**Swing-type sprue picker for small injection moulding machines**

**Who and why**
- Moulders who still take sprues and runners out by hand. They want the press to run unattended, with the guard shut.

**What it must do**
- Reach down into the open mould, grip the runner, pull it off along the clamp axis, lift it, swing it out beside the press and drop it.
- Handle 2 kg, tooling included; grip runners 3 to 10 mm thick.
- Vertical stroke 550 mm at 1500 mm/s; pull-off up to 90 mm at 450 mm/s.
- Swing 50 to 90 degrees to either side, settable, at 150 deg/s; turn the runner 90 degrees at 300 deg/s.
- Reach at least 350 mm below the platen's top; raised, clear it by 140 mm. Allow setting 150 mm lower.
- Foremost pick line settable from 300 to 420 mm ahead of the platen bolts' centre line.

**Where it fits**
- Top of the fixed platen, 125 mm deep along the clamp axis, with four M10 holes: 34 mm apart across the press, 76 mm along it.
- Headroom 1650 mm above the platen, hoses included. Mass up to 35 kg.
- Air at 0.5 MPa, mains 200 V. Press signals to EUROMAP 12.
- Warm moulding shop with dust and oil mist.

**Safety and use**
- Nothing may drop or swing when air or power fails.
- For a mould change, one person turns it 90 degrees aside without unbolting it. It returns to within 2 mm at the jaws.
- Hand control with display, keys and stop button; no more than 24 V in it.

**Volume and making**
- 400 a year.
- We machine, weld, cut and fold sheet, and assemble. Regular suppliers cover castings, forgings, extrusions, mouldings, springs, gears, coatings, electronics and catalogue parts.

The designer's answer:

**What the loads are**

I size everything for the worst pose: arm swung out level, pick line furthest forward, 2 kg at the jaws. I expect the rods and gripper to weigh about 1.4 kg and count the 2 kg on top, so 3.4 kg moves at 1.5 m/s. That is 3.8 J to stop at each end of the stroke, and it drives more of this design than the dead weight does.

**Air or motors**

Every powered motion runs between two end positions. Motors would need a reducer and a brake on each axis to hold still without power. An air cylinder between stops needs no reducer, and only the arm's stroke and the swing need a brake. I choose air throughout, with throttles for speed.

For the 550 mm stroke I weigh a two-stage telescopic arm against one long cylinder. The telescope saves height but adds a second slide and its drive. A single cylinder ends 1095 mm above the platen, well inside the headroom, so it wins.

**The arm**

Bore 25 and rod 10 give 491 mm² x 0.5 MPa = 245 N down and 412 mm² x 0.5 = 206 N up, against 33 N of weight. A round rod can turn, so a hollow 15 mm guide rod runs 43 mm beside it. Its 11 mm bore takes the air tubes of wrist and gripper and a switch lead, so no long hose hangs into the mould.

The barrel is drawn 6063 profile tube with a dovetail rib for the carriage. Its turned end, 32 mm across and 29.5 long, stands in a milled 6061 block and carries the bending there; two M5 screws only hold it in.

Going up, the last 11 mm must absorb 3.8 J plus 206 N x 0.011 m, about 6 J. An M14 absorber rated 14 J takes it. Going down, a clamp on the guide rod lands on an M20 absorber with 50 mm stroke: 3.8 J + (245 + 33) N x 0.05 m = 17.7 J, a mean of 354 N. The absorber stands 34 mm to one side of the guide rod and the load hangs 43 mm to the other. That makes 27 N m, most of it on the rod's bushes, and up to 15 N m of it bends the rod on its narrow end face, where it stands in the gripper plate. That plate is therefore 7075-T6; the pressure on it with the screw's preload, and the hollow screw's fatigue, must still be worked out.

**Beam and pull-off**

The arm hangs beside the beam, so the beam is twisted as well as bent. I make it a closed 6063 extrusion, 54 x 111 mm and 526 long. Counting only two side walls of 2.5 x 100 mm, 85 N at 400 mm bends it less than 0.1 mm. A size 15 rail below carries the C-shaped carriage, also extruded. A bore 20 cylinder moves it through a 14 mm rod. Less the cylinder's own 8 mm piston rod, that is 264 mm² x 0.5 = 132 N the weaker way. A floating joint takes up misalignment. About 8.7 kg at 0.45 m/s brings 0.9 J, plus 157 N over 10 mm, so 2.5 J; the absorbers at both ends are good for 6 J. A lever clamp on the rod sets the pick line, and a stop in the beam's T-slot shortens the pull.

**A swing whose upright never moves**

A rotary actuator on the shaft would need movable stops for each angle. Instead a cylinder pushes a cast crank through a pin in a curved slot. The slot's centre is the cylinder's lower pivot, so moving the pin changes the swing and leaves the upright position alone. One 75 mm stroke gives 49 to 90 degrees, and the slot's other half swings to the other side.

Level and with the rods out, 2 kg at 1.03 m and 1.4 kg at about 0.65 m ask 29 N m, and 34 N m with the arm set 150 mm lower. At a 49 mm crank arm, bore 40 gives 628 N and 31 N m, too little. Bore 50 gives 982 N and 48 N m swinging out, and 43 N m the other way.

The shaft runs in two 6205 bearings, 73 mm between centres. Its housing also carries the lower pivot and the foot. I sand cast it in A356: at 400 a year a pattern is enough, and one casting keeps the bearing bore, foot and pivot together. Crank and end cap are cast likewise.

**Turning aside and coming back**

The pedestal is a 120 x 75 mm steel tube, 4 mm thick, welded between laser-cut plates. The 110 mm deep base fits the platen. Two turned steel discs make the swivel, clamped by an M20 screw with a lever.

Friction alone worries me. With the arm level, the up stop brakes 3.4 kg from 1.5 m/s in 11 mm: 348 N, which at 0.48 m is 168 N m. I estimate the clamp at 70 to 120 N m. So a sprung 8 mm pin, 62 mm from the axis, locks the working position: 168 / 0.062 = 2.7 kN, or 54 MPa of shear. Its clearances and the swivel's allow about 1.4 mm each way at the jaws.

**Wrist and jaws**

A bought air actuator turns the gripper. A spring brings it back, so it has a single air tube; without a throttle nothing would set its 300 deg/s, so a needle throttle in the tube's port on the valve manifold slows it both ways. In the gripper a 20 mm piston gives 157 N, less 35 N for its return spring, and spreads two jaw tails through toggle links. The jaws open 26 mm. They are laser-cut C45 with hardened teeth. A magnet switch reports whether a runner is held.

**Air, wires and failure**

Arm, swing and pull-off have centre-off valves on double pilot checks, which trap the air when power goes. Wrist and grip keep their state behind supply checks. A spring pin catches the raised arm for longer stands. Tubes and cable run in clips along the beam and enter the arm's valve cover through a bend guard; a sheathed hose arcs to the guide rod.

A folded steel box in the body holds the supply and boards. The press's circuits, up to 250 V, reach only their own board; the hand control sees 24 V. The press cable is bought with a 32-pole EUROMAP 12 plug fitted, since bare cores would have to be wired anew at every press; the model shows the cable without it. Valve cover and control shells are moulded ABS, each in a plain two-part tool. The swing and pull-off cylinders, rail, bearings, valves, absorbers and switches are bought.

**Building and servicing it**

The pedestal is welded and painted, then the bench-built swivel goes on, the body, the crank with its beam, the swing cylinder, and the carriage. The arm is built on the bench and clamped by a gib. Valves, box and hoses follow. With the gripper plate off, the rod seal comes out from below, behind a snap ring; the valve cover comes off with one screw.

**Check against the brief**

- Platen and bolts: met, 110 mm deep, four 11 mm holes at 34 x 76.
- Payload: not met. The cylinders should lift it: with the arm set lowest, load and rods ask 35 N m of the 48; the arm's own weight, with the clamp and longer absorber it is to carry, must still be added. Jaws and wrist set lower limits, given below.
- Strokes and angles: met, 550 mm, 90 mm, 49 to 90 degrees and 90 degrees at the wrist.
- Speeds: to be tested; throttles set them, the wrist's both ways at once.
- Reach: met, 391 mm below the platen; raised clearance 159 mm; 180 mm of lower setting. Set 150 mm lower, the raised jaws clear the platen's top by only 9 mm; whether the 140 mm must hold there too, which takes a longer stroke, has to be asked of the buyer. A longer wrist or gripper brings the jaws lower; the arm can be set up to 142 mm higher to make up for it.
- Pick line: met, 253 to 483 mm.
- Runners: met for thickness; at 0.5 MPa I estimate 74 N a jaw on 3 mm and 46 N on 10 mm, to be tested. So is the pull-off, against which friction alone holds 28 N and the teeth must do the rest.
- Headroom: met, below 1480 mm with the arm set highest, which leaves 170 mm for the length that the guide rod's clamp adds.
- Mass: 29 to 31 kg estimated without the clamps and heavier parts asked for here, which leaves 4 kg for them; to be weighed.
- Air or power failure: not met, and to be tested once mended. The spring pin holds only the raised arm; a half-lowered one relies on trapped air, and so do the swing, the wrist, which a spring turns back, and the jaws, which a spring opens. Guide rod and swing shaft each need a clamp that a spring closes and air opens (the swing cylinder has only 15 mm of free rod, too little for one), and the jaws a spring that shuts them and air that opens them, and the new wrist drive must keep its angle without air; this costs weight and some length on the arm. These changes, like those to grip, up stop and wrist drive, are still to be drawn, and all come before release.
- Turning aside: met, 90 degrees by hand; return within about 1.4 mm by clearances, at the jaws of the upright arm, as the stop pin bars the play's other way. The index pin's 8.2 mm hole still needs a tolerance: some 0.15 mm more would use up the 2 mm.
- EUROMAP 12 and the 24 V limit: the 24 V limit is met by the wiring; the signals are to be tested on a press. The hand control has its display, keys and stop button, and the power supply takes 200 V.
- Warmth, dust and oil mist: to be tested. The electronics are boxed, but the body's valves stand uncovered on the panel behind it.

Three weak spots remain. At a friction of 0.3, two jaws at 46 N hold 28 N, which a 0.27 kg runner reaches at the full-speed up stop; heavier runners rely on the teeth or a slower stroke. For 2 kg, its own weight included, the gripper needs a larger piston and the up stop a longer absorber, to be worked out together; both make the arm heavier. The wrist's 0.5 N m holds 1 kg only 51 mm off its axis when the arm is level; a stronger, heavier actuator has to be chosen for the most lopsided runner. And with the rods fully out and level, 20 N at the jaws droops them by up to about 5 mm if the two rods merely share the load; if the buyer needs a truer drop point, the guide rod must be thicker.

design.py (build123d, millimetres) builds the pieces and their assembly, and ends with product, the parts list, where each made piece names the folder of its shop programs. Its other words: bodies: what moves as one, the first standing still; joins: how the copies of a body hold; joints: a tree, each at 0 in the pose drawn; stops: copies that meet at the end of a range; loops: pins that close a linkage; couples: gears, screws, belts and cables; followers: pushed along until they touch; springs: their two ends; cables: drawn only; order: each copy with the way it comes from, and how far; show: about six seconds of the product at work; stands: false if it is held, hung or bolted down; mounted: what a wall, door or bench holds; yearly: how many are made in a year; spec: the ratings, loads, sizes and flows of such a product; drives: what moves each axis; tools: tool points with their payload. Part 1 of 6:

FILE: design.py
"""Air-driven swing-type sprue picker, 550 mm stroke, with its pendant."""

import functools
import math
from typing import NamedTuple

from build123d import *


PX, NX, PY, NY, UP, DOWN = (1, 0, 0), (-1, 0, 0), (0, 1, 0), (0, -1, 0), (0, 0, 1), (0, 0, -1)
BASED = (Align.CENTER, Align.CENTER, Align.MIN)
COARSE = {3: 0.5, 4: 0.7, 5: 0.8, 6: 1, 8: 1.25, 10: 1.5, 12: 1.75}  # ISO 261
CLEARANCE = {3: 3.4, 4: 4.5, 5: 5.5, 6: 6.6, 8: 9, 10: 11, 12: 13.5}  # ISO 273
PORT_D, PORT_PITCH, PORT_CORE = 9.728, 0.907, 8.8  # G1/8, ISO 228
DRILL_POINT, JIG_POINT = 140, 118
LEAD_IN = 0.4


class Hole(NamedTuple):
    """A hole from its mouth at, along way. kind: drill, flat, ream, bore or tap. sink: a counterbore's diameter and depth."""
    at: tuple
    way: tuple
    d: float
    depth: float
    kind: str = "drill"
    through: bool = False
    sink: tuple = (0, 0)
    pitch: float = 0
    core: float = 0
    drilled: float = 0
    lead: float = 0
    point: float = DRILL_POINT


def plain(at, way, d, depth, through=True, sink=(0, 0)):
    return Hole(at, way, d, depth, "drill", through, sink)


def reamed(at, way, d, depth, through=True, kind="ream"):
    return Hole(at, way, d, depth, kind, through, lead=LEAD_IN)


def tapped(at, way, d, depth, through=False, pitch=0, drilled=0, sink=(0, 0)):
    pitch = pitch or COARSE[d]
    core = PORT_CORE if d == PORT_D else round((d - pitch) * 10 + 0.01) / 10
    return Hole(at, way, d, depth, "tap", through, sink, pitch, core, drilled or (depth if through else depth + math.ceil(2.5 * pitch)))


def port(at, way, drilled):
    return tapped(at, way, PORT_D, 7, pitch=PORT_PITCH, drilled=drilled)


def corners(a, b):
    return [(a, b), (-a, b), (-a, -b), (a, -b)]


def polar(r, angle, about=(0, 0)):
    return about[0] + r * math.cos(math.radians(angle)), about[1] + r * math.sin(math.radians(angle))


# ---------------------------------------------------------------- axes
SWING_Z = 640
SWIVEL, SWING, STROKE, WRIST_TURN = 90, 90, 550, 90
KICK_STROKE, KICK_AHEAD = 90, 28  # ahead: what is left of the forward stroke
KICK_BACK = KICK_STROKE - KICK_AHEAD
ARM_X, ARM_Y = 10, -225

# ---------------------------------------------------------------- pedestal and swivel
BASE_L, BASE_W, BASE_T, BASE_X, BASE_R = 200, 110, 12, 28, 6
BASE_BOLTS = [(x, y) for x in (78, 112) for y in (-38, 38)]  # M10 into the platen
BASE_HOLES = [plain((x, y, BASE_T), DOWN, 8, BASE_T) for x, y in corners(33, 47)]
COLUMN_W, COLUMN_D, COLUMN_H, COLUMN_R = 120, 75, 231, 12
COLUMN_WALL = 4
FLANGE_D, CAP_T, DISC_T, TABLE_T = 150, 10, 10, 9
CAP_Z = BASE_T + COLUMN_H
DISC_Z = CAP_Z + CAP_T
TABLE_Z = DISC_Z + DISC_T
FOOT_Z = TABLE_Z + TABLE_T
DISC_BOLTS, FOOT_BOLTS = corners(40, 52), corners(47, 44)  # the disc's washers lie clear of the column's weld
SPIGOT_D, SPIGOT_H, PILOT_D, PILOT_H = 40, 10, 60, 3
# The pivot screw draws the washer down on the turntable. The lever goes into any hole of its head, so wear is taken up from outside
PIVOT_M, PIVOT_PITCH, PIVOT_L, PIVOT_PLAIN = 20, 2.5, 33, 12
PIVOT_HEAD, PIVOT_HEAD_H, PIVOT_LAND, PIVOT_SUNK, LEVER_PLACES = 62, 16, 32, 3.5, 8
PIVOT_Z = DISC_Z + PIVOT_SUNK
WASHER_D, WASHER_T, WASHER_Z = 50, 12, FOOT_Z + PILOT_H
WASHER_PIN_D, WASHER_PIN_L, WASHER_PINS = 5, 16, [(-15, 0), (15, 0)]  # they keep the washer from turning with the head
LEVER_D, LEVER_L, LEVER_ANGLE, LEVER_THROW = 9, 161, 199, 30
LEVER_Z = CAP_Z + CAP_T / 2
LEVER_FAN, LEVER_ROOM, CAP_BORE = (142, 218), LEVER_D + 0.2, PIVOT_HEAD + 3  # the lever's way is wider than its throw and one step of the holes together
LEVER_SEAT, LEVER_M, LEVER_STUD = 10, 6, 8
STOP_PIN_D, STOP_PIN_L, STOP_R, STOP_SLOT = 8, 16, 46, 8.4
# An index plunger behind the column locks the head at its working stop against the jolts of the swung-out arm; it is pulled down to swivel
INDEX_AT, INDEX_M, INDEX_PIN_D, INDEX_STROKE = (0, 62), 12, 8, 8
DISC_HOLES = [*[tapped((x, y, DISC_T), DOWN, 8, DISC_T, True) for x, y in DISC_BOLTS], reamed((0, STOP_R, DISC_T), DOWN, STOP_PIN_D - 0.03, DISC_T),
              *[reamed((x, y, DISC_T + SPIGOT_H), DOWN, WASHER_PIN_D - 0.03, DISC_T + SPIGOT_H - PIVOT_SUNK) for x, y in WASHER_PINS], tapped((*INDEX_AT, DISC_T), DOWN, INDEX_M, DISC_T, True)]
PIVOT_WAY, PIVOT_ROOM = plain((0, 0, 0), UP, PIVOT_M + 0.5, DISC_T + SPIGOT_H), Hole((0, 0, 0), UP, PIVOT_HEAD + 2, PIVOT_SUNK, "flat")
PIVOT_THREAD = tapped((0, 0, 0), UP, PIVOT_M, WASHER_T, True, PIVOT_PITCH)
WASHER_HOLES = [plain((x, y, 0), UP, WASHER_PIN_D + 0.2, WASHER_T) for x, y in WASHER_PINS]
TABLE_HOLES = [*[tapped((x, y, TABLE_T), DOWN, 8, TABLE_T, True) for x, y in FOOT_BOLTS], plain((*INDEX_AT, TABLE_T), DOWN, INDEX_PIN_D + 0.2, TABLE_T)]
LEVER_MOUTHS = [((*polar(PIVOT_HEAD / 2, a), LEVER_Z - PIVOT_Z), (*polar(-1, a), 0)) for a in range(0, 360, 360 // LEVER_PLACES)]
LEVER_HOLES = [*[Hole(at, way, LEVER_D + 0.1, LEVER_SEAT, point=JIG_POINT) for at, way in LEVER_MOUTHS],
               *[tapped(at, way, LEVER_M, LEVER_SEAT + LEVER_STUD + 1.5, sink=(LEVER_D + 0.1, LEVER_SEAT)) for at, way in LEVER_MOUTHS]]
REGULATOR_X, REGULATOR_Y, REGULATOR_NECK, HANGER_T, HANGER_R = -12, 120, 36, 3, 28

# ---------------------------------------------------------------- body, from the swing axis
CROWN_R, FLANK_R, BELLY_Z, FLOOR_Z = 38, 420, -190, -290
FLANK_X = math.sqrt((FLANK_R - CROWN_R) ** 2 - BELLY_Z ** 2)
FRONT_Y, BOSS_Y, BACK_Y = -52, 55, 115
BACK_EDGE = [(BOSS_Y - 3, 45), (94, -50), (BACK_Y + 3, -160)]
WALL, DRAFT, STOCK, EDGE_R = 5, 1, 3, 6
SOLE_Z, FOOT_D, FOOT_T, SEAT_T = FOOT_Z - SWING_Z, 148, 16, 12
NECK_X, NECK_Y, NOTCH_X, NOTCH_Y = 55, 49, 35, 32
LAND_X, LAND_Y, LAND_R = NOTCH_X + 1, NOTCH_Y + 4, 4  # where the lands of the foot's screws begin
HATCH_X, HATCH_TOP = 44, -138
WINDOW_Y, WINDOW_Z, WINDOW_L, WINDOW_H = 33, -212, 110, 100  # behind the side panels
RIB_T, RIB_Y, RIB_Z = 8, 45, -85
EYE_Z, EYE_BOSS_D, EYE_FACE_Y = -310, 32, -89  # lower pivot of the swing cylinder
BEARING_D, BEARING_BORE, BEARING_W, BEARING_INNER = 52, 25, 15, 33.6  # 6205
LIP_Y, LIP_D, SPACER_L, BOSS_FACE_D = -45, 44, 58, 60
CLIP_Y, CLIP_T, GROOVE_D, GROOVE_W = LIP_Y + 2 * BEARING_W + SPACER_L, 2, 55, 2.15  # DIN 472
PANEL_T, PANEL_FRONT, PANEL_BACK, PANEL_FOOT = 1.2, -44, 112, -284
PANEL_EDGE = [(PANEL_BACK, -146), (45, -83), (PANEL_FRONT, -54)]
PANEL_SCREWS = [(-36, -275), (104, -275), (104, -152), (-36, -68)]
BOX_SCREWS = [(x, z) for x in (-51, 51) for z in (-262, -172)]


def flank(z, out=0):
    """A point of the right flank at height z, as x and z, out from its face; and the flank's normal."""
    nz = (z - BELLY_Z) / FLANK_R
    nx = math.sqrt(1 - nz * nz)
    return ((FLANK_R + out) * nx - FLANK_X, z + out * nz), (nx, nz)


def flank_holes(side):
    spots = [(y, *flank(z)) for y, z in PANEL_SCREWS]
    return [tapped((side * p[0], y, p[1]), (-side * n[0], 0, -n[1]), 3, WALL + 0.3, True) for y, p, n in spots]


FOOT_HOLES = [plain((x, y, SOLE_Z), UP, CLEARANCE[8], SEAT_T) for x, y in FOOT_BOLTS]
FOOT_BORE = reamed((0, 0, SOLE_Z), UP, PILOT_D, 5, False, "bore")
BEARING_SEAT = reamed((0, BOSS_Y, 0), NY, BEARING_D, BOSS_Y - LIP_Y, False, "bore")
BACK_HOLES = [tapped((x, BACK_Y, z), NY, 4, WALL + 4, True) for x, z in BOX_SCREWS]
EYE_D, EYE_W, EYE_WASHER_T, SHOULDER_L, SHOULDER_M, SHOULDER_THREAD = 16, 17, 3, 40, 12, 18  # ISO 7379 shoulder screw
EYE_SEAT = reamed((0, EYE_FACE_Y, EYE_Z), PY, EYE_D, 19, False, "bore")  # the shoulder bears the cylinder's force here, so the thread is not bent
EYE_HOLE = tapped((0, EYE_FACE_Y + EYE_SEAT.depth, EYE_Z), PY, SHOULDER_M, 30, True)
TUBE_WAY, TUBE_WAY_T = plain((-52, FRONT_Y, -225), PY, 22, 10), 7  # and the wall that its grommet takes

# ---------------------------------------------------------------- swing bracket and its drive, from the swing axis
FACE_Y, PARTING_Y, ARC_BACK_Y, BRACKET_BACK_Y = -86, -80, -68, -58
SHAFT_D, SHAFT_FRONT, COLLAR_D, SHAFT_END, SHAFT_PITCH = 40, -88, 31, 53, 1.5
SHAFT_CENTRE = 8  # a 60 degree centre hole in the front end
KEY_W, KEY_H, KEY_L, KEY_DEPTH, KEY_Y = 12, 8, 22, 5, -72  # DIN 6885
HUB_R, LUG_X, LUG_Z, SLIT = 37, 28, 42, 2
KICK_X, KICK_Z, HORN_R = -82, 114, 24
SEAT_LEFT = -105
ARC_R, ARC_HALF, ARC_W, SLOT_W = 258, 15, 42, 10.4
RECESS_W, RECESS_H = 24, 3
FLATS_WAY_W, FLATS_WAY_H, HEAD_WAY_W, WAY_HALF, KEYWAY_TO = 18.4, 4, 26, ARC_HALF + 1.5, 23.3
POCKET_Y = -72
POCKET = [(-96, -12), (-44, -12), (-44, 22), (-28, 50), (-64, 89), (-96, 89)]
# The pin's place in the slot sets the swing on the cylinder's stroke: 49 degrees at the slot's end, SWING_SET as drawn, 90 at PIN_FULL.
PIN_ANGLE, PIN_FULL, SWING_SET = 9.7, 4.1, 64
PIN_X, PIN_Z = polar(ARC_R, 90 + PIN_ANGLE, (0, EYE_Z))
CYLINDER_Y, CYLINDER_D, CYLINDER_BORE, CYLINDER_STROKE = -101, 58, 50, 75
CYLINDER_FOOT, CYLINDER_TOP, CYLINDER_ROD = 22, 188, 16
CYLINDER_PORTS = (CYLINDER_FOOT + 9, CYLINDER_TOP - 9)
ROD_END_M, ROD_END_PITCH, ROD_END_NUT = 14, 1.5, 7
ROD_END_D, ROD_END_W, ROD_END_L, ROD_END_SHANK = 40, 22, 40, 22
PIN_D, PIN_BEARING_D, PIN_BEARING_W, PIN_BEARING_INNER = 10, 30, 9, 16.4  # 6200
PIN_BEARING_Y = CYLINDER_Y + PIN_BEARING_W
PIN_HEAD_Y, PIN_L, PIN_THREAD = ARC_BACK_Y - FLATS_WAY_H, 54, 18
BUSH_L = FACE_Y + RECESS_H - PIN_BEARING_Y
ROD_END_HOLES = [reamed((0, 0, ROD_END_W / 2), DOWN, PIN_BEARING_D - 0.02, ROD_END_W / 2 + PIN_BEARING_W, False, "bore"), plain((0, 0, ROD_END_W / 2), DOWN, 24, ROD_END_W),
                 tapped((0, -ROD_END_L, 0), PY, ROD_END_M, 17, pitch=ROD_END_PITCH, drilled=19.5)]

# ---------------------------------------------------------------- beam and kick, from the swing axis
BEAM_LEFT, BEAM_RIGHT, BEAM_FOOT, BEAM_TOP, BEAM_KNEE, BEAM_SLOPE = -96, -42, -16, 95, 65, 10
BEAM_L, BEAM_WALL, BEAM_SOLE = 526, 2.5, 9
BEAM_END = FACE_Y - BEAM_L
BEAM_X = (BEAM_LEFT + BEAM_RIGHT) / 2
BEAM_FLUTES = (8, 22, 36, 50)
T_SLOT_Z, T_MOUTH, T_LIP, T_WIDE, T_DEEP = -7.5, 5.3, 2, 10.3, 4.5  # for the kick stop's nut
BEAM_PORTS = [(-87, 58), (-51, 58), (BEAM_X, 0), (-80, 82)]
CAP_PORTS = BEAM_PORTS[:3]
RAIL_W, RAIL_H, RAIL_L, RAIL_PITCH, GUIDE_H = 15, 12.5, 500, 60, 24  # size 15 profile rail
RAIL_SCREWS = [BEAM_END + 40 + k * RAIL_PITCH for k in range(8)]
BLOCK_W, BLOCK_L, BLOCK_HOLES, BLOCKS_Y = 34, 40, 26, (-276, -220)
BEAM_RAIL_HOLES = [tapped((BEAM_X, y, BEAM_FOOT), UP, 4, 10.5) for y in RAIL_SCREWS]
BEAM_END_HOLES = [tapped((x, FACE_Y, z), NY, 5, 15) for x, z in BEAM_PORTS] + [tapped((x, BEAM_END, z), PY, 5, 15) for x, z in CAP_PORTS]
# P-clips hold the arm's two hoses and its cable along the beam's far side; their screws go into the wall at a screw port
BUNDLE_D, BUNDLE = 16, [(-3, 0), (2.2, 5), (5, 0)]  # and where the supply hose, the lock's hose and the cable lie in it
HOSE_CLIPS_Y, HOSE_CLIP_D, HOSE_CLIP_W, HOSE_CLIP_REACH = (-135, -285, -435), 21, 12, 15
BEAM_CLIP_HOLES = [tapped((BEAM_LEFT, y, BEAM_PORTS[0][1]), PX, 4, 7.8, True) for y in HOSE_CLIPS_Y]
END_CAP_T, EAR_T, EAR_R, EAR_TOP, EAR_FOOT, END_CAP_FOOT = 14, 24, 20, 132, 42, -27
NUB_Z, NUB_W, NUB_OUT, NUB_T = 35, 9, 8, 6
END_CAP_HOLES = [plain((x, BEAM_END - EAR_T, z), PY, CLEARANCE[5], EAR_T, sink=(9.5, EAR_T - 7)) for x, z in CAP_PORTS]
NOSE_M, NOSE_PITCH, NOSE_NUT = 20, 1.5, 6  # the locknut holds the cylinder with its ports turned as wanted
SHAFT_BORE = reamed((0, FACE_Y, 0), PY, SHAFT_D, BRACKET_BACK_Y - FACE_Y, kind="bore")
NOSE_HOLE = tapped((KICK_X, BRACKET_BACK_Y, KICK_Z), NY, NOSE_M, BRACKET_BACK_Y - FACE_Y, True, NOSE_PITCH)
SEAT_HOLES = [plain((x, POCKET_Y + 1, z), NY, CLEARANCE[5], POCKET_Y + 1 - FACE_Y, sink=(10, 2)) for x, z in BEAM_PORTS]
PINCH_Z = 29
PINCH_HOLES = [plain((LUG_X + 1, KEY_Y, PINCH_Z), NX, CLEARANCE[8], LUG_X + 1, False, (14, 2.5)), tapped((-SLIT / 2, KEY_Y, PINCH_Z), NX, 8, 16)]
TAB_T, TAB_W, TAB_UP, TAB_L, TAB_BEND, TAB_TURN, UNION_AT = 2, 28, 42, 32, 40, -10, 20  # bracket of the blue hose
TAB_HOLES = (NOSE_M + 0.5, 12.5)
KICK_CYLINDER_Y, KICK_CYLINDER_L = BRACKET_BACK_Y + TAB_T + NOSE_NUT, 174
KICK_PORTS = (114, 160)
KICK_ROD_D, KICK_ROD_BACK, KICK_ROD_FRONT = 14, -171, -530
FLOAT_D, FLOAT_CASE, FLOAT_L, FLOAT_STUD, FLOAT_ENTRY = 21, 14, 26.5, 12, 8  # floating joint between the piston's rod and the kick rod
KICK_ROD_L = KICK_ROD_BACK - KICK_ROD_FRONT
KICK_ROD_HOLES = [tapped((0, 0, 0), UP, 8, 14), tapped((0, 0, KICK_ROD_L), DOWN, 8, 14)]
HOLDER_D, HOLDER_L, HOLDER_STUD = 26, 34, 12
RELIEF_D, RELIEF_W = 6, 3  # at the root of the M8 stud, DIN 76
BUFFER_M, BUFFER_L, BUFFER_STROKE, BUFFER_CAP = 12, 40, 10, 6
BUFFER_Y = BEAM_END + KICK_AHEAD + BUFFER_CAP
HOLDER_THREAD = tapped((0, 0, HOLDER_L), DOWN, BUFFER_M, 27, pitch=1, drilled=29)
CARRIAGE_FRONT, CARRIAGE_BACK, WEB_BACK, WEB_FACE, TOE_T = -300, -195, -34, -19, 10  # web and toe
TOE_Z = BEAM_FOOT - GUIDE_H
BRIDGE_T, BRIDGE_R, CARRIAGE_TOP = 14, 14, 127
CLAMP_PORTS = (-57, -31)
DOVETAIL_X, DOVETAIL_W, DOVETAIL_H = -23, 30, 4  # the arm's height is set in this dovetail
GIB_Y, GIB_SCREWS, GIB_T, GIB_FOOT, GIB_TOP = -203, (-20, 35, 90), 9, -35, 100
TOE_HOLES = [plain((BEAM_X + s * BLOCK_HOLES / 2, y, TOE_Z - TOE_T), UP, CLEARANCE[4], TOE_T) for y in BLOCKS_Y for s in (-1, 1)]
WEB_HOLES = [tapped((DOVETAIL_X, GIB_Y, z), NX, 5, DOVETAIL_X - WEB_BACK, True) for z in GIB_SCREWS]
BRIDGE_HOLES = [tapped((x, CARRIAGE_BACK, KICK_Z), NY, 5, 13) for x in CLAMP_PORTS]
GIB_HOLES = [plain((DOVETAIL_X + GIB_T, GIB_Y, z), NX, CLEARANCE[5], GIB_T) for z in GIB_SCREWS]
CLAMP_T, CLAMP_H, CLAMP_LEFT, CLAMP_RIGHT, CLAMP_LEVER_X = 24, 28, -27, 59, -17  # from the kick rod's axis
CLAMP_HOLES = [reamed((0, CLAMP_T, 0), NY, KICK_ROD_D + 0.02, CLAMP_T), *[plain((x - KICK_X, CLAMP_T, 0), NY, CLEARANCE[5], CLAMP_T, sink=(9.5, 6)) for x in CLAMP_PORTS],
               plain((CLAMP_LEVER_X, CLAMP_T / 2, CLAMP_H / 2), DOWN, CLEARANCE[6], CLAMP_H / 2, False), tapped((CLAMP_LEVER_X, CLAMP_T / 2, -SLIT / 2), DOWN, 6, (CLAMP_H - SLIT) / 2, True)]
# The rod clamp sets where the kick ends in front; the kick stop, which the carriage meets, sets how far it comes back.
# An absorber in the stop brakes the carriage, which lands on the block just before that absorber is home
KICK_STOP_T, KICK_STOP_H, KICK_STOP_L, KICK_STOP_SCREWS, BUFFER_SUNK = 25, 35, 32, (8, 24), BUFFER_CAP + 0.5
KICK_STOP_Y, KICK_STOP_Z = CARRIAGE_BACK + KICK_BACK, BEAM_FOOT + KICK_STOP_H / 2  # as drawn it leaves the whole stroke
KICK_STOP_HOLES = [plain((KICK_STOP_T / 2, y, T_SLOT_Z - KICK_STOP_Z), NX, CLEARANCE[5], KICK_STOP_T, sink=(9.5, KICK_STOP_T - 10)) for y in KICK_STOP_SCREWS]
KICK_STOP_THREAD = tapped((0, 0, 7), PY, BUFFER_M, KICK_STOP_L, True, 1, sink=(BUFFER_M + 0.5, BUFFER_SUNK))

# ---------------------------------------------------------------- arm, from its axis and the platen
BORE, BARREL_D, BARREL_Z, BARREL_L = 25, 34, 448, 586
SOCKET_D, SOCKET_L = 32, 30  # the barrel's turned end stands in the block and bears its moments; the two screws only hold it in
RIB_BACK, RIB_HALF, RIB_FRONT, WAIST_HALF = DOVETAIL_X - ARM_X, DOVETAIL_W / 2 - DOVETAIL_H, -20, 6
FIN_W, FIN_Y = 10, -25
BARREL_PORTS = [(-26, -6.5), (-26, 6.5)]
HEAD_H, HEAD_PORT, HEAD_FLATS, HEAD_FLATS_H = 60, 28, 30, 50
# The head seals on its pilot, so it is turned until its port faces front, and then locked by a set screw
HEAD_M, HEAD_PITCH, HEAD_THREAD, HEAD_SEAT, HEAD_SPIGOT, HEAD_GAP, HEAD_LOCK = 27, 1, 14, 25.5, 33, 1, 19
PISTON_BOSS_D, PISTON_BOSS_H, BUMPER_T = 14, 6, 2  # the bumper is stretched over the boss
HEAD_Z = BARREL_Z + BARREL_L + HEAD_GAP
PISTON_H, ROD_D, ROD_SEAT, ROD_FLATS = 32, 10, 4, 9
SEAL_LEAD, SEAL_RISE = 2, 0.55  # 15 degrees, wherever a lip or ring is pushed on
AIR_WAY = 0.5  # a recess that lets the air at a piston which lies on its stop
PISTON_Z = HEAD_Z - HEAD_SPIGOT - BUMPER_T - PISTON_H
BLOCK_Z, BLOCK_H, BLOCK_HALF, BLOCK_LEFT, COLLAR = 328, 120, 20, -37, 2
GUIDE_X, GUIDE_D, GUIDE_WALL, GUIDE_TOP, GUIDE_M, GUIDE_BOSS_R = 43, 15, 2, 1040, 12, 16
GUIDE_BUSH_D, GUIDE_BUSH_L, ROD_BUSH_D, ROD_BUSH_L = 19, 20, 14, 25
# The rod's bush is pressed onto a shoulder. The U-cup has a gland of its own below it, on a backing ring and a snap ring, and is changed from the sole
ROD_SEAL_D, ROD_SEAL_L, ROD_GLAND_L, ROD_GLAND_Z, BACKING_T = 16, 4, 4.5, 9.5, 2
SNAP_BORE, SNAP_T, SNAP_GROOVE_D, SNAP_GROOVE_W = 13.2, 1, 16.5, 1.1
SNAP_Z, ROD_BUSH_Z = ROD_GLAND_Z - BACKING_T - SNAP_T, ROD_GLAND_Z + ROD_GLAND_L + 0.2
# An absorber in the block's sole, midway between the rods, takes the 6 J of the loaded slide and its drive in the last 11 mm of the way up
UP_DAMPER_X, UP_DAMPER_M, UP_DAMPER_L, UP_DAMPER_STROKE, UP_DAMPER_USED, UP_DAMPER_CAP, UP_DAMPER_KEY = 22, 14, 67, 12, 11, 4, 5
DAMPER_X, DAMPER_M, DAMPER_FOOT, DAMPER_TOP, DAMPER_STROKE, DAMPER_CAP = 77, 20, 288, 440, 50, 12
EAR_Z, EAR_H, FINGER_X, FINGER_H, FINGER_HALF = 90, 20, 113, 10, 8  # above the block's sole
CATCH_X, CATCH_D, CATCH_NECK, LOCK_Z, LOCK_STROKE, LOCK_PIN_D = -15, 8, 5, 17, 4, 4
CATCH_LOW, CATCH_HIGH = 1.5, 2  # the lock still falls in if the slide stops so much too low or too high
DOWN_SWITCH_X, BLOCK_PORT_X, BLOCK_PORT_Z = 107, -5, 80
# The arm up switch looks at the side of the catch pin's head, so its gap is the same when the slide hangs on the lock
UP_SWITCH_Z, UP_SWITCH_M, UP_SWITCH_L, UP_SWITCH_GAP, CATCH_TOP = 38, 8, 30, 0.8, 50
# The plate is of a hard alloy, since the guide rod stands on its narrow end face and is bent at every stop
PLATE_T, PLATE_GAP, GUIDE_SEAT, PLATE_ROD_SEAT = 16, 2, 6, 4
UP_DAMPER_Z = UP_DAMPER_CAP + UP_DAMPER_STROKE - UP_DAMPER_USED - PLATE_GAP
LEAD_CLIP_X, LEAD_CLIP_Z = 46, 104
BLOCK_SCREW_HOLES = [plain((x, y, BLOCK_H), DOWN, CLEARANCE[5], 49) for x, y in BARREL_PORTS]
BLOCK_HOLES_TOP = [*BLOCK_SCREW_HOLES, plain((0, 0, BLOCK_H), DOWN, 12, BLOCK_H - ROD_BUSH_Z - ROD_BUSH_L),
                   plain((UP_DAMPER_X, 0, BLOCK_H), DOWN, UP_DAMPER_KEY + 1.5, BLOCK_H - UP_DAMPER_Z - UP_DAMPER_L - 4), tapped((DAMPER_X, 0, EAR_Z + EAR_H), DOWN, DAMPER_M, EAR_H, True, 1.5),
                   tapped((DOWN_SWITCH_X, 0, EAR_Z + EAR_H), DOWN, 3, FINGER_H, True)]
GUIDE_WAY, GUIDE_MOUTH = reamed((GUIDE_X, 0, 0), UP, GUIDE_BUSH_D, BLOCK_H), reamed((GUIDE_X, 0, BLOCK_H), DOWN, GUIDE_BUSH_D, 1)
BARREL_SOCKET = Hole((0, 0, BLOCK_H), DOWN, SOCKET_D, SOCKET_L, "bore", lead=0.8)
ROD_BUSH_SEAT = Hole((0, 0, 0), UP, ROD_BUSH_D, ROD_BUSH_Z + ROD_BUSH_L, "bore")
ROD_GLAND = reamed((0, 0, 0), UP, ROD_SEAL_D, ROD_GLAND_Z + ROD_GLAND_L, False, "bore")
ROD_BUSH_MOUTH = reamed((0, 0, ROD_GLAND.depth), UP, ROD_BUSH_D, 1)
UP_DAMPER_HOLE = tapped((UP_DAMPER_X, 0, 0), UP, UP_DAMPER_M, UP_DAMPER_Z + UP_DAMPER_L + 3, pitch=1.5, sink=(UP_DAMPER_M + 0.5, 45))
BLOCK_HOLES_SOLE = [*[Hole((x, y, 0), UP, 10, 72, "flat") for x, y in BARREL_PORTS], GUIDE_WAY, plain((CATCH_X, 0, 0), UP, CATCH_D + 1, CATCH_TOP + 1, False), UP_DAMPER_HOLE]
BLOCK_SET_HOLE = tapped((UP_DAMPER_X, 17, 58), NY, 4, 11, True)
BLOCK_HOLES_FRONT = [port((BLOCK_PORT_X, -BLOCK_HALF, BLOCK_PORT_Z), PY, BLOCK_HALF - 2), tapped((CATCH_X, -BLOCK_HALF, LOCK_Z), PY, 8, 10, pitch=1, drilled=BLOCK_HALF - 1),
                     tapped((LEAD_CLIP_X, -GUIDE_BOSS_R - COLLAR, LEAD_CLIP_Z), PY, 3, 5.5, drilled=6.5), tapped((CATCH_X, -BLOCK_HALF, UP_SWITCH_Z), PY, UP_SWITCH_M, BLOCK_HALF - 2, True, 1)]
WRIST_W, WRIST_L, WRIST_SCREWS, WRIST_PILOT, WRIST_SHAFT = 26, 46, corners(9, 9), 12, 8  # the twist actuator
PLATE_Z = BLOCK_Z - PLATE_GAP - PLATE_T
ROD_Z, GUIDE_Z = PLATE_Z + PLATE_T - PLATE_ROD_SEAT, PLATE_Z + PLATE_T - GUIDE_SEAT
ROD_L, GUIDE_L = PISTON_Z + ROD_SEAT - ROD_Z, GUIDE_TOP - GUIDE_Z
PLATE_HOLES = [plain((0, 0, PLATE_T), DOWN, CLEARANCE[6], PLATE_T, sink=(ROD_D + 0.1, PLATE_ROD_SEAT)), plain((GUIDE_X, 0, PLATE_T), DOWN, GUIDE_M + 0.5, PLATE_T, sink=(GUIDE_D + 0.25, GUIDE_SEAT)),
               tapped((CATCH_X, 0, PLATE_T), DOWN, 5, PLATE_T, True, sink=(6, 2)), Hole((0, 0, 0), UP, WRIST_PILOT, 8, "flat"), *[tapped((x, y, 0), UP, 3, 11) for x, y in WRIST_SCREWS]]
ROD_HOLES = [tapped((0, 0, 0), UP, 6, 14), tapped((0, 0, ROD_L), DOWN, 6, 14)]
GUIDE_HOLES = [tapped((0, 0, 0), UP, GUIDE_M, 13, pitch=1), tapped((0, 0, GUIDE_L), DOWN, GUIDE_M, 13, pitch=1)]
STOP_Z, STOP_H, STOP_HALF, STOP_L, STOP_RING = 924, 22, 9, 47, 12
STOP_SCREWS = (16, 36)
STOP_HOLES = [reamed((0, 0, STOP_H), DOWN, GUIDE_D + 0.02, STOP_H), *[plain((x, -STOP_HALF, STOP_H / 2), PY, CLEARANCE[5], STOP_HALF, False) for x in STOP_SCREWS],
              *[tapped((x, SLIT / 2, STOP_H / 2), PY, 5, STOP_HALF - SLIT / 2, True) for x in STOP_SCREWS]]
STOP_RAISE = DAMPER_TOP + DAMPER_CAP + STROKE - STOP_Z  # up to here for the whole stroke
ARM_LOWEST, HEIGHT_STOP_M, HEIGHT_STOP_HEAD = -180, 6, 10  # a screw in the rib's back lands on the carriage and keeps the slackened arm from falling
HEIGHT_STOP_HOLE = tapped((RIB_BACK, 0, SWING_Z + CARRIAGE_TOP + HEIGHT_STOP_HEAD / 2 - ARM_LOWEST - BARREL_Z), PX, HEIGHT_STOP_M, 11.5)
HEAD_LOCK_HOLE = tapped((0, FIN_Y, BARREL_L + HEAD_GAP - HEAD_LOCK), PY, 4, -FIN_Y - HEAD_SEAT / 2, True)
HEAD_PORT_HOLE = port((0, -BARREL_D / 2, HEAD_PORT), PY, BARREL_D / 2 - 3)

# ---------------------------------------------------------------- valve box on the arm, from the arm's axis and the platen
COVER_LEFT, COVER_RIGHT, COVER_FOOT, COVER_TOP, COVER_DEPTH = -28, 72, 585, 778, 88
COVER_CHEEK_R, COVER_EDGE_R, COVER_LEFT_R, SHELL, MOULD_DRAFT = 40, 22, 5, 2.5, 1.5
GUARD_X, GUARD_Y, GUARD_M, RISER_X, RISER_Y = 0, -76, 25, 0, -44
KNOB_Y, KNOBS_Z, POST_X, POST_Z = -55, (652, 696), -19, 678
COVER_NICK_H, COVER_NICK_T, COVER_NICK_L = 40, 1, 30  # in the edge beside the screw
MOUNT_T, MOUNT_R, MOUNT_TOP, MOUNT_TAB = 2, 2, 775, (-18, 18, -94)  # under the cover
MOUNT_RIGHT, MOUNT_FLANGE, MOUNT_FLANGE_H = COVER_RIGHT - 4, (KNOBS_Z[0] - 12, KNOBS_Z[1] + 12), 21  # the flange shuts the cover's two slots from behind
MOUNT_SCREWS, VALVE_SCREWS = [(0, 605), (0, 750)], [(54, 622), (54, 736)]
VALVE_BACK, VALVE_RIGHT, VALVE_FOOT, VALVE_TOP = FIN_Y - MOUNT_T, 62, 640, 712
POST_L, RISER_HOLE = 80, 14
BARREL_END_HOLES = [tapped((x, y, 0), UP, 5, 14) for x, y in BARREL_PORTS]
BARREL_THREAD = tapped((0, 0, BARREL_L), DOWN, HEAD_M, HEAD_THREAD + 2, pitch=HEAD_PITCH)
BARREL_FIN_HOLES = [tapped((x, FIN_Y, z - BARREL_Z), PY, 4, 7) for x, z in MOUNT_SCREWS]
KNOB_SLOT = 14  # open to the rim, so that the cover comes off past the throttles

# ---------------------------------------------------------------- wrist and gripper, from the jaws' pivots
GRIP_W, GRIP_D, GRIP_TOP, GRIP_FOOT, GRIP_LID_T, WRIST_GAP = 30, 24, 62, -5, 8, 1
GRIP_Z = PLATE_Z - WRIST_L - WRIST_GAP - GRIP_LID_T - GRIP_TOP
GRIP_SLOT, GRIP_ROOF, GRIP_FLOOR, GRIP_BORE, GRIP_SCREWS = 10.4, 30, 32, 20, corners(11, 8)
# At 0.5 MPa each jaw presses with 74 N on a 3 mm runner, 59 N on 6 mm and 46 N on a 10 mm sprue.
JAW_X, JAW_T, JAW_L, JAW_OPEN, JAW_TAIL, JAW_HUB, JAW_STEP = 5.5, 10, 34, 22, 16, 4.2, 10.5
TOOTH_PITCH, TOOTH_H, TEETH, TOOTH_ROWS = 3, 0.9, 4, (2, 4, 6, 8)  # cut both ways, so that they hold along the kick too
# Each jaw hangs between a pair of hard links on hardened pins, packed with grease. The counter jaw's pair lies outside the other, so nothing twists the piston
TOGGLE_L, TOGGLE_T, TOGGLE_R, TOGGLE_PIN, TONGUE, TOGGLE_PLAY, PIN_LEAD = 12, 1.5, 3, 3, 3.6, 0.1, 0.2
TAIL_WIDTHS = (TONGUE, TONGUE + 2 * (TOGGLE_T + TOGGLE_PLAY))
TAIL_OPEN, TAIL_SHUT = (polar(JAW_TAIL, 90 - a, (JAW_X, 0)) for a in (0, JAW_OPEN))
KNEE_OPEN, KNEE_SHUT = (z + math.sqrt(TOGGLE_L ** 2 - x * x) for x, z in (TAIL_OPEN, TAIL_SHUT))
GRIP_STROKE = KNEE_OPEN - KNEE_SHUT
GRIP_PISTON_Z, GRIP_PISTON_H, STEM_D = 52, 6, 8
SPRING_D, SPRING_WIRE, SPRING_COILS, SPRING_FREE = 18, 1.3, 3.5, 32  # 21 N open and 35 N shut, against some 5 N of the greased U-cup
# The runner switch feels a magnet in the piston. It is slid until it is on from 1 to 6 mm above the shut piston: with a runner in the jaws, and only then
MAGNET_D, MAGNET_H, MAGNET_Y, RUNNER_SWITCH_Z = 5, 3, 3.5, GRIP_PISTON_Z - 1
CHEEK_T, KNEE_PLUG_L = (GRIP_D - GRIP_SLOT) / 2, 6
RUNNER_SWITCH_HOLE = tapped((8, GRIP_D / 2, 24), NY, 3, CHEEK_T, True)
# The knee pin slips in behind a plug whose tip ends just short of the slot, and is pushed out from the back
KNEE_PLUG_HOLE, KNEE_PUSH_HOLE = tapped((0, -GRIP_D / 2, KNEE_OPEN), PY, 4, CHEEK_T, True, sink=(8, CHEEK_T - KNEE_PLUG_L - 0.1)), plain((0, GRIP_D / 2, KNEE_OPEN), NY, 2, CHEEK_T)
GRIP_SCREW_HOLES = [tapped((x, y, GRIP_TOP), DOWN, 3, 7) for x, y in GRIP_SCREWS]
GRIP_HOLES = [reamed((0, 0, GRIP_TOP), DOWN, GRIP_BORE, GRIP_TOP - GRIP_FLOOR, False, "bore"), plain((0, 0, GRIP_TOP), DOWN, STEM_D + 0.3, GRIP_TOP - GRIP_ROOF), *GRIP_SCREW_HOLES,
              *[reamed((s * JAW_X, -GRIP_D / 2, 0), PY, TOGGLE_PIN - 0.02, GRIP_D) for s in (-1, 1)], KNEE_PLUG_HOLE, KNEE_PUSH_HOLE, RUNNER_SWITCH_HOLE]
LID_SPIGOT, LID_AIR_X = GRIP_TOP - GRIP_PISTON_Z - GRIP_PISTON_H, 6.2  # the gripper's lid, from its underside
LID_SEAT = reamed((0, 0, GRIP_LID_T), DOWN, WRIST_SHAFT, 9, False, "bore")
LID_SCREW_HOLES = [plain((x, y, GRIP_LID_T), DOWN, CLEARANCE[3], GRIP_LID_T, sink=(6, 3.5)) for x, y in GRIP_SCREWS]
LID_SET_HOLE, LID_PORT = tapped((-GRIP_W / 2, 0, GRIP_LID_T / 2), PX, 4, (GRIP_W - WRIST_SHAFT) / 2 + 0.6, True), tapped((GRIP_W / 2, 0, GRIP_LID_T / 2), NX, 5, 5.5, drilled=8.5)
LID_AIR_HOLE = plain((LID_AIR_X, 0, -LID_SPIGOT), UP, 2, LID_SPIGOT + GRIP_LID_T / 2 + 0.5, False)
TAIL = (TAIL_SHUT[0] - JAW_X, TAIL_SHUT[1])
JAW_HOLE = Hole((0, 0, JAW_T), DOWN, TOGGLE_PIN + 0.03, JAW_T, "ream", True, lead=PIN_LEAD)
TAIL_HOLES = {width: Hole((*TAIL, (JAW_T + width) / 2), DOWN, TOGGLE_PIN - 0.02, width, "ream", True, lead=PIN_LEAD) for width in TAIL_WIDTHS}
TOGGLE_HOLES = [Hole((x, 0, TOGGLE_T), DOWN, TOGGLE_PIN + 0.03, TOGGLE_T, "ream", True, lead=PIN_LEAD) for x in (0, TOGGLE_L)]
KNEE_HOLE = Hole((0, -TONGUE / 2, KNEE_OPEN), PY, TOGGLE_PIN + 0.03, TONGUE, "ream", True, lead=PIN_LEAD)

# ---------------------------------------------------------------- control box, from the swing axis
BOX_T, BOX_R, BOX_HALF, BOX_FLANGE, BOX_FRONT, BOX_FOOT, BOX_TOP = 1, 1, 41, 57, 40, -274, -112
LID_T, BOX_SEAM = 2, 0.4
LID_Y = BACK_Y + BOX_T + LID_T
# The valve panel's top is folded forward as a hood, which overhangs the box at its sides and front. The leads pierce a membrane in it, each in a hole of its own
HOOD_R, HOOD_L, ENTRY_Y, ENTRY_D, ENTRY_R = 2, LID_Y - BOX_FRONT + 8, 81, 32, 10
ENTRY_LEADS = [((0, 0), 6), *[(polar(ENTRY_R, 10 + 40 * k), d) for k, d in enumerate((3, *[2.5] * 8))]]
BOARD_W, BOARD_H, BOARD_T, BOARD_Z, STANDOFF_L = 74, 118, 1.6, -177, 10
BOARD_SCREWS = corners(32, 54)
SOCKETS = {"J1": (-31, -33), "J2": (-21, -44), "J3": (2, -53), "J4": (0, 53), "J5": (-32, 17), "J6": (32, 17), "J8": (16, -38)}
# The press's own circuits, up to 250 V, reach only the interlock board; its slots part the two poles of the guided relays
INTERLOCK_H, INTERLOCK_Z, INTERLOCK_SCREWS, INTERLOCK_SOCKETS = 56, -242, corners(32, 23), {"J1": (0, 24), "J2": (-6.5, -22.5)}
POLE_SLOTS, POLE_SLOT_L, POLE_SLOT_W = [(s * 28.25, -6.3) for s in (-1, 1)], 19, 1.5
SUPPLY_W, SUPPLY_H, SUPPLY_T, SUPPLY_Z, TERMINALS_H = 51, 78, 28, -158, 14
SUPPLY_SCREWS = [(0, SUPPLY_Z + s * 27.5) for s in (-1, 1)]
GLANDS_X, GLANDS_M, GLANDS_Z, EARTH_AT, BOX_EARTH_AT = (28, 5, -18), (12, 16, 12), -258, (30, -241), (32, -203)  # mains, press and pendant
MANIFOLD_X, MANIFOLD_Z, MANIFOLD_PITCH = 0, -165, 14
MANIFOLD_SCREWS = [(MANIFOLD_X + s * 34, MANIFOLD_Z) for s in (-1, 1)]
INLET_X, INLET_Z, INLET_H, INLET_D = -46, -226, 40, 38
INLET_SCREWS = [(INLET_X + 21, INLET_Z + s * 13) for s in (-1, 1)]
LOCK_VALVE_X, LOCK_VALVE_Z, LOCK_VALVE_W, LOCK_VALVE_H, LOCK_TUBE = -46, -138, 15, 32, 4
LOCK_VALVE_SCREWS = [(LOCK_VALVE_X + 12, LOCK_VALVE_Z + s * 7) for s in (-1, 1)]
PANEL_NUTS = MANIFOLD_SCREWS + INLET_SCREWS + LOCK_VALVE_SCREWS
VALVE_EAR, STUD_D, STANDOFF_D = 14, 4, 4.2

# ---------------------------------------------------------------- pendant, from the corner with the stop button
PENDANT_AT, PENDANT_TURN = (-243, -337, 0), 12
PENDANT_L, PENDANT_HEAD, PENDANT_GRIP, PENDANT_H, PENDANT_NOTCH = 236, 112, 74, 32, 9
PENDANT_PLAN = [(0, 0, 12), (PENDANT_L, 0, 7), (PENDANT_L, 20, 6), (PENDANT_L - PENDANT_NOTCH, 20, 2), (PENDANT_L - PENDANT_NOTCH, PENDANT_GRIP - 20, 2), (PENDANT_L, PENDANT_GRIP - 20, 6),
                (PENDANT_L, PENDANT_GRIP, 7), (146, PENDANT_GRIP, 12), (126, PENDANT_HEAD, 14), (0, PENDANT_HEAD, 18)]  # corners and their radii
PENDANT_EDGE_R = 5
PENDANT_SCREWS = [(42, 10), (14, 96), (116, 98), (210, 10), (210, 64), (108, 10)]
PENDANT_BOARD_Z = 12
PENDANT_SOCKETS = {"J1": (198, 37), "J2": (38, 24), "J3": (77, 62), "J4": (185, 56), "J5": (70, 13), "J6": (133, 13)}
STOP_AT, DISPLAY_AT, SCREEN, BEZEL = (18, 18), (77, 52), (48, 58), (68, 82)
CURSOR_AT, CURSOR_D = (137, 37), 26
KEY_SIZE, KEYS_AT, KEY_PITCH = (9, 9), (185, 37), (13, 12)
KEYS = [(KEYS_AT[0] + (i - 2) * KEY_PITCH[0], KEYS_AT[1] + (j - 1.5) * KEY_PITCH[1]) for i in range(5) for j in range(4)]
SOFT_KEY_SIZE, SOFT_KEYS = (6, 9), [(118, y) for x, y in KEYS[:4]]
ROUND_KEY_D, ROUND_KEYS = 6, [(131, 56), (143, 56)]
KEYPAD_BOX, KEYPAD_T, KEY_PLATE_T = (113, 217, 13.5, 60.5), 4.5, 1.5  # the keypad lies on a plate that is screwed to the shell
KEY_PLATE_SCREWS = [(x, y) for x in (128, 163, 198) for y in (9.5, 64.5)]
DISPLAY_T, DISPLAY_BOARD_T, DISPLAY_SCREWS = 5, 1.5, corners(23, 38)
PANE, PANE_T = (56, 66), 1  # a window over the display, on a ledge under the bezel
SIDE_KEYS = [(70, 28, 16), (133, 21, 11)]  # place, length and height
BOOT_D, CORD_D, PRESS_CABLE_D, SMALL_TUBE = 12, 6.5, 10, 3.2


# ================================================================ features
def on(at, normal, x=None):
    return Location(Plane(origin=at, z_dir=normal, x_dir=x))


def seats(frame, holes, lift=0):
    """The places of the screws that go into these holes, through lift of other material."""
    return [frame * on(Vector(h.at) + Vector(h.way) * (h.sink[1] - lift), -Vector(h.way)) for h in holes]


def hole_profile(h):
    """Radius and depth of each step of a hole."""
    r, mouth = h.d / 2, 0.2 * (h.kind != "tap" or h.through)
    steps = [(h.sink[0] / 2, -mouth), (h.sink[0] / 2, h.sink[1]), (r, h.sink[1])] if h.sink[0] else [(r + h.lead, -mouth), (r + h.lead, 0), (r, h.lead)] if h.lead else [(r, -mouth)]
    steps.append((r, h.depth))
    if h.kind == "tap" and not h.through:
        steps += [(h.core / 2, h.depth), (h.core / 2, h.drilled)]
    r, end = steps[-1]
    point = 0 if h.through or h.kind in ("flat", "bore") else r / math.tan(math.radians(h.point / 2))
    return [(0, -mouth), *steps, (0, end + point)]


def turned(profile, mode=Mode.ADD, at=Location()):
    """Revolves points (radius, z) about the z of at."""
    plane = Plane(at)
    with BuildSketch(Plane(plane.origin, x_dir=plane.x_dir, z_dir=-plane.y_dir)) as section:
        Polygon(*profile, align=None)
    revolve(section.sketch, Axis(plane.origin, plane.z_dir), mode=mode)


def drill(*holes):
    for h in holes:
        turned(hole_profile(h), Mode.SUBTRACT, on(h.at, h.way))


def slab(x0, x1, y0, y1, z0, z1, mode=Mode.ADD):
    with Locations(((x0 + x1) / 2, (y0 + y1) / 2, (z0 + z1) / 2)):
        Box(abs(x1 - x0), abs(y1 - y0), abs(z1 - z0), mode=mode)


def post(d, length, at=(0, 0, 0), way=UP, mode=Mode.ADD):
    with Locations(on(at, way)):
        Cylinder(d / 2, length, align=BASED, mode=mode)


def hexagon(flats, length, at=(0, 0, 0), way=UP, mode=Mode.ADD):
    with BuildSketch(Plane(on(at, way))) as section:
        RegularPolygon(flats / 2, 6, major_radius=False)
    extrude(section.sketch, length, mode=mode)


def across(y):
    """The plane at y on which a sketch's two coordinates are x and z; it faces the front."""
    return Plane.XZ.offset(-y)


def rounded(points, plane=Plane.XY):
    """A sketch through corners (u, v, radius)."""
    with BuildSketch(plane) as outline:
        Polygon(*[p[:2] for p in points], align=None)
        for u, v, r in points:
            if r:
                fillet(outline.vertices().sort_by_distance((u, v, 0))[0], r)
    return outline.sketch


def folded(points, t, r, plane):
    """The edge of a sheet whose middle runs through points, bent at an inner radius r."""
    with BuildSketch(plane) as edge:
        with BuildLine():
            FilletPolyline(*points, radius=r + t / 2)
        trace(line_width=t)
    return edge.sketch

def ring(bore, outside, z0, z1, edge=0):
    """Points (radius, z) of a sleeve with broken edges."""
    a, b = bore / 2, outside / 2
    if not edge:
        return [(a, z0), (b, z0), (b, z1), (a, z1)]
    return [(a, z0 + edge), (a + edge, z0), (b - edge, z0), (b, z0 + edge), (b, z1 - edge), (b - edge, z1), (a + edge, z1), (a, z1 - edge)]


def groove(d, z, width):
    turned(ring(d, d + 10, z, z + width), Mode.SUBTRACT)


def edges_at(part, axis, value):
    return part.edges().filter_by(lambda e: all(abs(tuple(e @ t)[axis] - value) < 1e-3 for t in (0, 0.5, 1)))


# ================================================================ pedestal and swivel
def base_outline():
    with BuildSketch() as outline:
        with Locations((BASE_X, 0)):
            RectangleRounded(BASE_L, BASE_W, BASE_R)
        with Locations(*BASE_BOLTS):
            Circle(CLEARANCE[10] / 2, mode=Mode.SUBTRACT)
    return outline.sketch


def make_base_plate():
    with BuildPart() as plate:
        extrude(base_outline(), BASE_T)
        drill(*BASE_HOLES)
    return plate.part


def make_column():
    with BuildPart() as column:
        with BuildSketch():
            RectangleRounded(COLUMN_W, COLUMN_D, COLUMN_R)
            RectangleRounded(COLUMN_W - 2 * COLUMN_WALL, COLUMN_D - 2 * COLUMN_WALL, COLUMN_R - COLUMN_WALL, mode=Mode.SUBTRACT)
        extrude(amount=COLUMN_H)
    return column.part


def cap_outline():
    """A disc with a fan-shaped way in which the lock lever swings."""
    first, last = LEVER_FAN
    with BuildSketch() as outline:
        Circle(FLANGE_D / 2)
        Circle(CAP_BORE / 2, mode=Mode.SUBTRACT)
        near, far = polar(LEVER_ROOM / 2, first - 90), polar(LEVER_ROOM / 2, last + 90)
        Polygon(near, polar(FLANGE_D, first, near), polar(FLANGE_D, last, far), far, align=None, mode=Mode.SUBTRACT)
        with Locations(*DISC_BOLTS):
            Circle(CLEARANCE[8] / 2, mode=Mode.SUBTRACT)
        with Locations(INDEX_AT):
            Circle(CLEARANCE[INDEX_M] / 2, mode=Mode.SUBTRACT)
    return outline.sketch


def make_column_cap():
    with BuildPart() as cap:
        extrude(cap_outline(), CAP_T)
    return cap.part


DISC_PROFILE = [(0, 0), (FLANGE_D / 2 - 0.5, 0), (FLANGE_D / 2, 0.5), (FLANGE_D / 2, DISC_T - 0.5), (FLANGE_D / 2 - 0.5, DISC_T), (SPIGOT_D / 2 - 0.03, DISC_T),
                (SPIGOT_D / 2 - 0.03, DISC_T + SPIGOT_H - 1), (SPIGOT_D / 2 - 1, DISC_T + SPIGOT_H), (0, DISC_T + SPIGOT_H)]
TABLE_PROFILE = [(SPIGOT_D / 2, 1), (SPIGOT_D / 2 + 1, 0), (FLANGE_D / 2 - 0.5, 0), (FLANGE_D / 2, 0.5), (FLANGE_D / 2, TABLE_T - 0.5), (FLANGE_D / 2 - 0.5, TABLE_T), (PILOT_D / 2 - 0.03, TABLE_T),
                 (PILOT_D / 2 - 0.03, TABLE_T + PILOT_H - 0.5), (PILOT_D / 2 - 0.5, TABLE_T + PILOT_H), (SPIGOT_D / 2, TABLE_T + PILOT_H)]
PIVOT_PROFILE = [(0, -PIVOT_HEAD_H), (PIVOT_HEAD / 2 - 1, -PIVOT_HEAD_H), (PIVOT_HEAD / 2, 1 - PIVOT_HEAD_H), (PIVOT_HEAD / 2, -1), (PIVOT_HEAD / 2 - 0.5, -0.5), (PIVOT_LAND / 2, -0.5), (PIVOT_LAND / 2, 0),
                 (PIVOT_M / 2, 0), (PIVOT_M / 2, PIVOT_L - 1.5), (PIVOT_M / 2 - 1.5, PIVOT_L), (0, PIVOT_L)]
WASHER_PROFILE = [(0, 0), (WASHER_D / 2 - 0.5, 0), (WASHER_D / 2, 0.5), (WASHER_D / 2, WASHER_T - 0.5), (WASHER_D / 2 - 0.5, WASHER_T), (0, WASHER_T)]
LEVER_PROFILE = [(0, -LEVER_STUD), (LEVER_M / 2 - 0.6, -LEVER_STUD), (LEVER_M / 2, 0.6 - LEVER_STUD), (LEVER_M / 2, 0), (LEVER_D / 2, 0), (LEVER_D / 2, LEVER_L - 1), (LEVER_D / 2 - 1, LEVER_L), (0, LEVER_L)]
LEVER_RELIEF = (4.6, -2, 2)  # DIN 76


def make_swivel_disc():
    with BuildPart() as disc:
        turned(DISC_PROFILE)
        drill(PIVOT_WAY, PIVOT_ROOM, *DISC_HOLES)
    return disc.part


def stop_slot():
    """The turntable's arc slot, whose ends meet the stop pin."""
    short = math.degrees((STOP_SLOT - STOP_PIN_D) / 2 / STOP_R)
    with BuildSketch() as slot:
        SlotArc(Edge.make_circle(STOP_R, start_angle=90 - SWIVEL + short, end_angle=90 - short), STOP_SLOT)
    return slot.sketch


def make_turntable():
    with BuildPart() as table:
        turned(TABLE_PROFILE)
        extrude(stop_slot(), TABLE_T, mode=Mode.SUBTRACT)
        drill(*TABLE_HOLES)
    return table.part


def make_pivot_screw():
    with BuildPart() as screw:
        turned(PIVOT_PROFILE)
        drill(*LEVER_HOLES)
    return screw.part


def make_pivot_washer():
    with BuildPart() as washer:
        turned(WASHER_PROFILE)
        drill(PIVOT_THREAD, *WASHER_HOLES)
    return washer.part


def make_lock_lever():
    with BuildPart() as lever:
        turned(LEVER_PROFILE)
        groove(*LEVER_RELIEF)
    return lever.part


def hanger_outline():
    (x, y), left, right = DISC_BOLTS[0], REGULATOR_X - HANGER_R, REGULATOR_X + HANGER_R
    with BuildSketch() as outline:
        add(rounded([(-x - 10, y - 8, 3), (x + 10, y - 8, 3), (x + 10, y + 16, 8), (right, REGULATOR_Y - 25, 10), (right, REGULATOR_Y + HANGER_R, 20),
                     (left, REGULATOR_Y + HANGER_R, 20), (left, REGULATOR_Y - 25, 10), (-x - 10, y + 16, 8)]))
        with Locations(*DISC_BOLTS[:2]):
            Circle(CLEARANCE[8] / 2, mode=Mode.SUBTRACT)
        with Locations(INDEX_AT):
            Circle(CLEARANCE[INDEX_M] / 2, mode=Mode.SUBTRACT)
        with Locations((REGULATOR_X, REGULATOR_Y)):
            Circle(REGULATOR_NECK / 2 + 0.25, mode=Mode.SUBTRACT)
    return outline.sketch


def make_regulator_bracket():
    with BuildPart() as bracket:
        extrude(hanger_outline(), HANGER_T)
    return bracket.part


# ================================================================ body
def bell(inset):
    """The body seen from the front, a crown between two flanks, drawn out along y."""
    def point(z):
        return math.sqrt((FLANK_R - inset) ** 2 - (z - BELLY_Z) ** 2) - FLANK_X, z

    scale = (CROWN_R - inset) / (FLANK_R - CROWN_R)
    shoulder, belly, hem = (FLANK_X * scale, -BELLY_Z * scale), point(BELLY_Z), point(FLOOR_Z - 5)
    left = [(-x, z) for x, z in (shoulder, belly, hem)]
    with BuildPart() as solid:
        with BuildSketch(Plane.XZ):
            with BuildLine():
                ThreePointArc(hem, belly, shoulder)
                ThreePointArc(shoulder, (0, CROWN_R - inset), left[0])
                ThreePointArc(*left)
                Line(left[2], hem)
            make_face()
        extrude(amount=200, both=True)
    return solid.part


def side_view(inset):
    """The body seen from the side, with draft both ways from the parting at x = 0."""
    front, floor = FRONT_Y + inset, FLOOR_Z + inset
    back = [(y - inset * 1.1, z) for y, z in BACK_EDGE]
    with BuildPart() as solid:
        with BuildSketch(Plane.YZ):
            with BuildLine():
                Polyline(back[0], (front, back[0][1]), (front, floor), (back[2][0], floor), back[2])
                ThreePointArc(*back)
            make_face()
        extrude(amount=100, both=True, taper=DRAFT)
    return solid.part


def drafted_box(y0, y1, z0, z1, reach=100):
    with BuildPart() as solid:
        with BuildSketch(Plane.YZ):
            Polygon((y0, z0), (y1, z0), (y1, z1), (y0, z1), align=None)
        extrude(amount=reach, both=True, taper=DRAFT)
    return solid.part


def neck_section(inset, z):
    """A cross that leaves room for the four screws of the foot."""
    x, y, a, b, lean = NECK_X - inset, NECK_Y - inset, NOTCH_X - inset, NOTCH_Y - inset, 0.7
    quarter = [(x, b - lean, 5), (a, b, 6), (a, y - lean, 5)]
    half = [*quarter, (0, y, 0), *[(-u, v, r) for u, v, r in quarter[::-1]]]
    return rounded([*half, *[(-u, -v, r) for u, v, r in half]], Plane.XY.offset(z))


@functools.cache
def body_outside():
    """The casting's outside with its stock."""
    with BuildPart() as foot:
        post(FOOT_D, 30, (0, 0, SOLE_Z - 8))
        add(drafted_box(-90, 90, SOLE_Z - STOCK - 1, SOLE_Z + FOOT_T), mode=Mode.INTERSECT)
    with BuildPart() as body:
        add(bell(0))
        add(side_view(0), mode=Mode.INTERSECT)
        flanks = body.faces().filter_by(lambda f: f.geom_type == GeomType.CYLINDER and abs(f.normal_at().Y) < 0.01)
        fillet([e for f in flanks for e in f.edges() if e.bounding_box().max.Y < FRONT_Y + 3], EDGE_R)
        extrude(neck_section(0, SOLE_Z + 5), FLOOR_Z - SOLE_Z - 2)
        add(foot.part)
        turned([(0, 0), (EYE_BOSS_D / 2 + 2, 0), (EYE_BOSS_D / 2 - 1, -44 - EYE_FACE_Y + 2), (0, -44 - EYE_FACE_Y + STOCK)], at=on((0, -44, EYE_Z), NY))
    return body.part
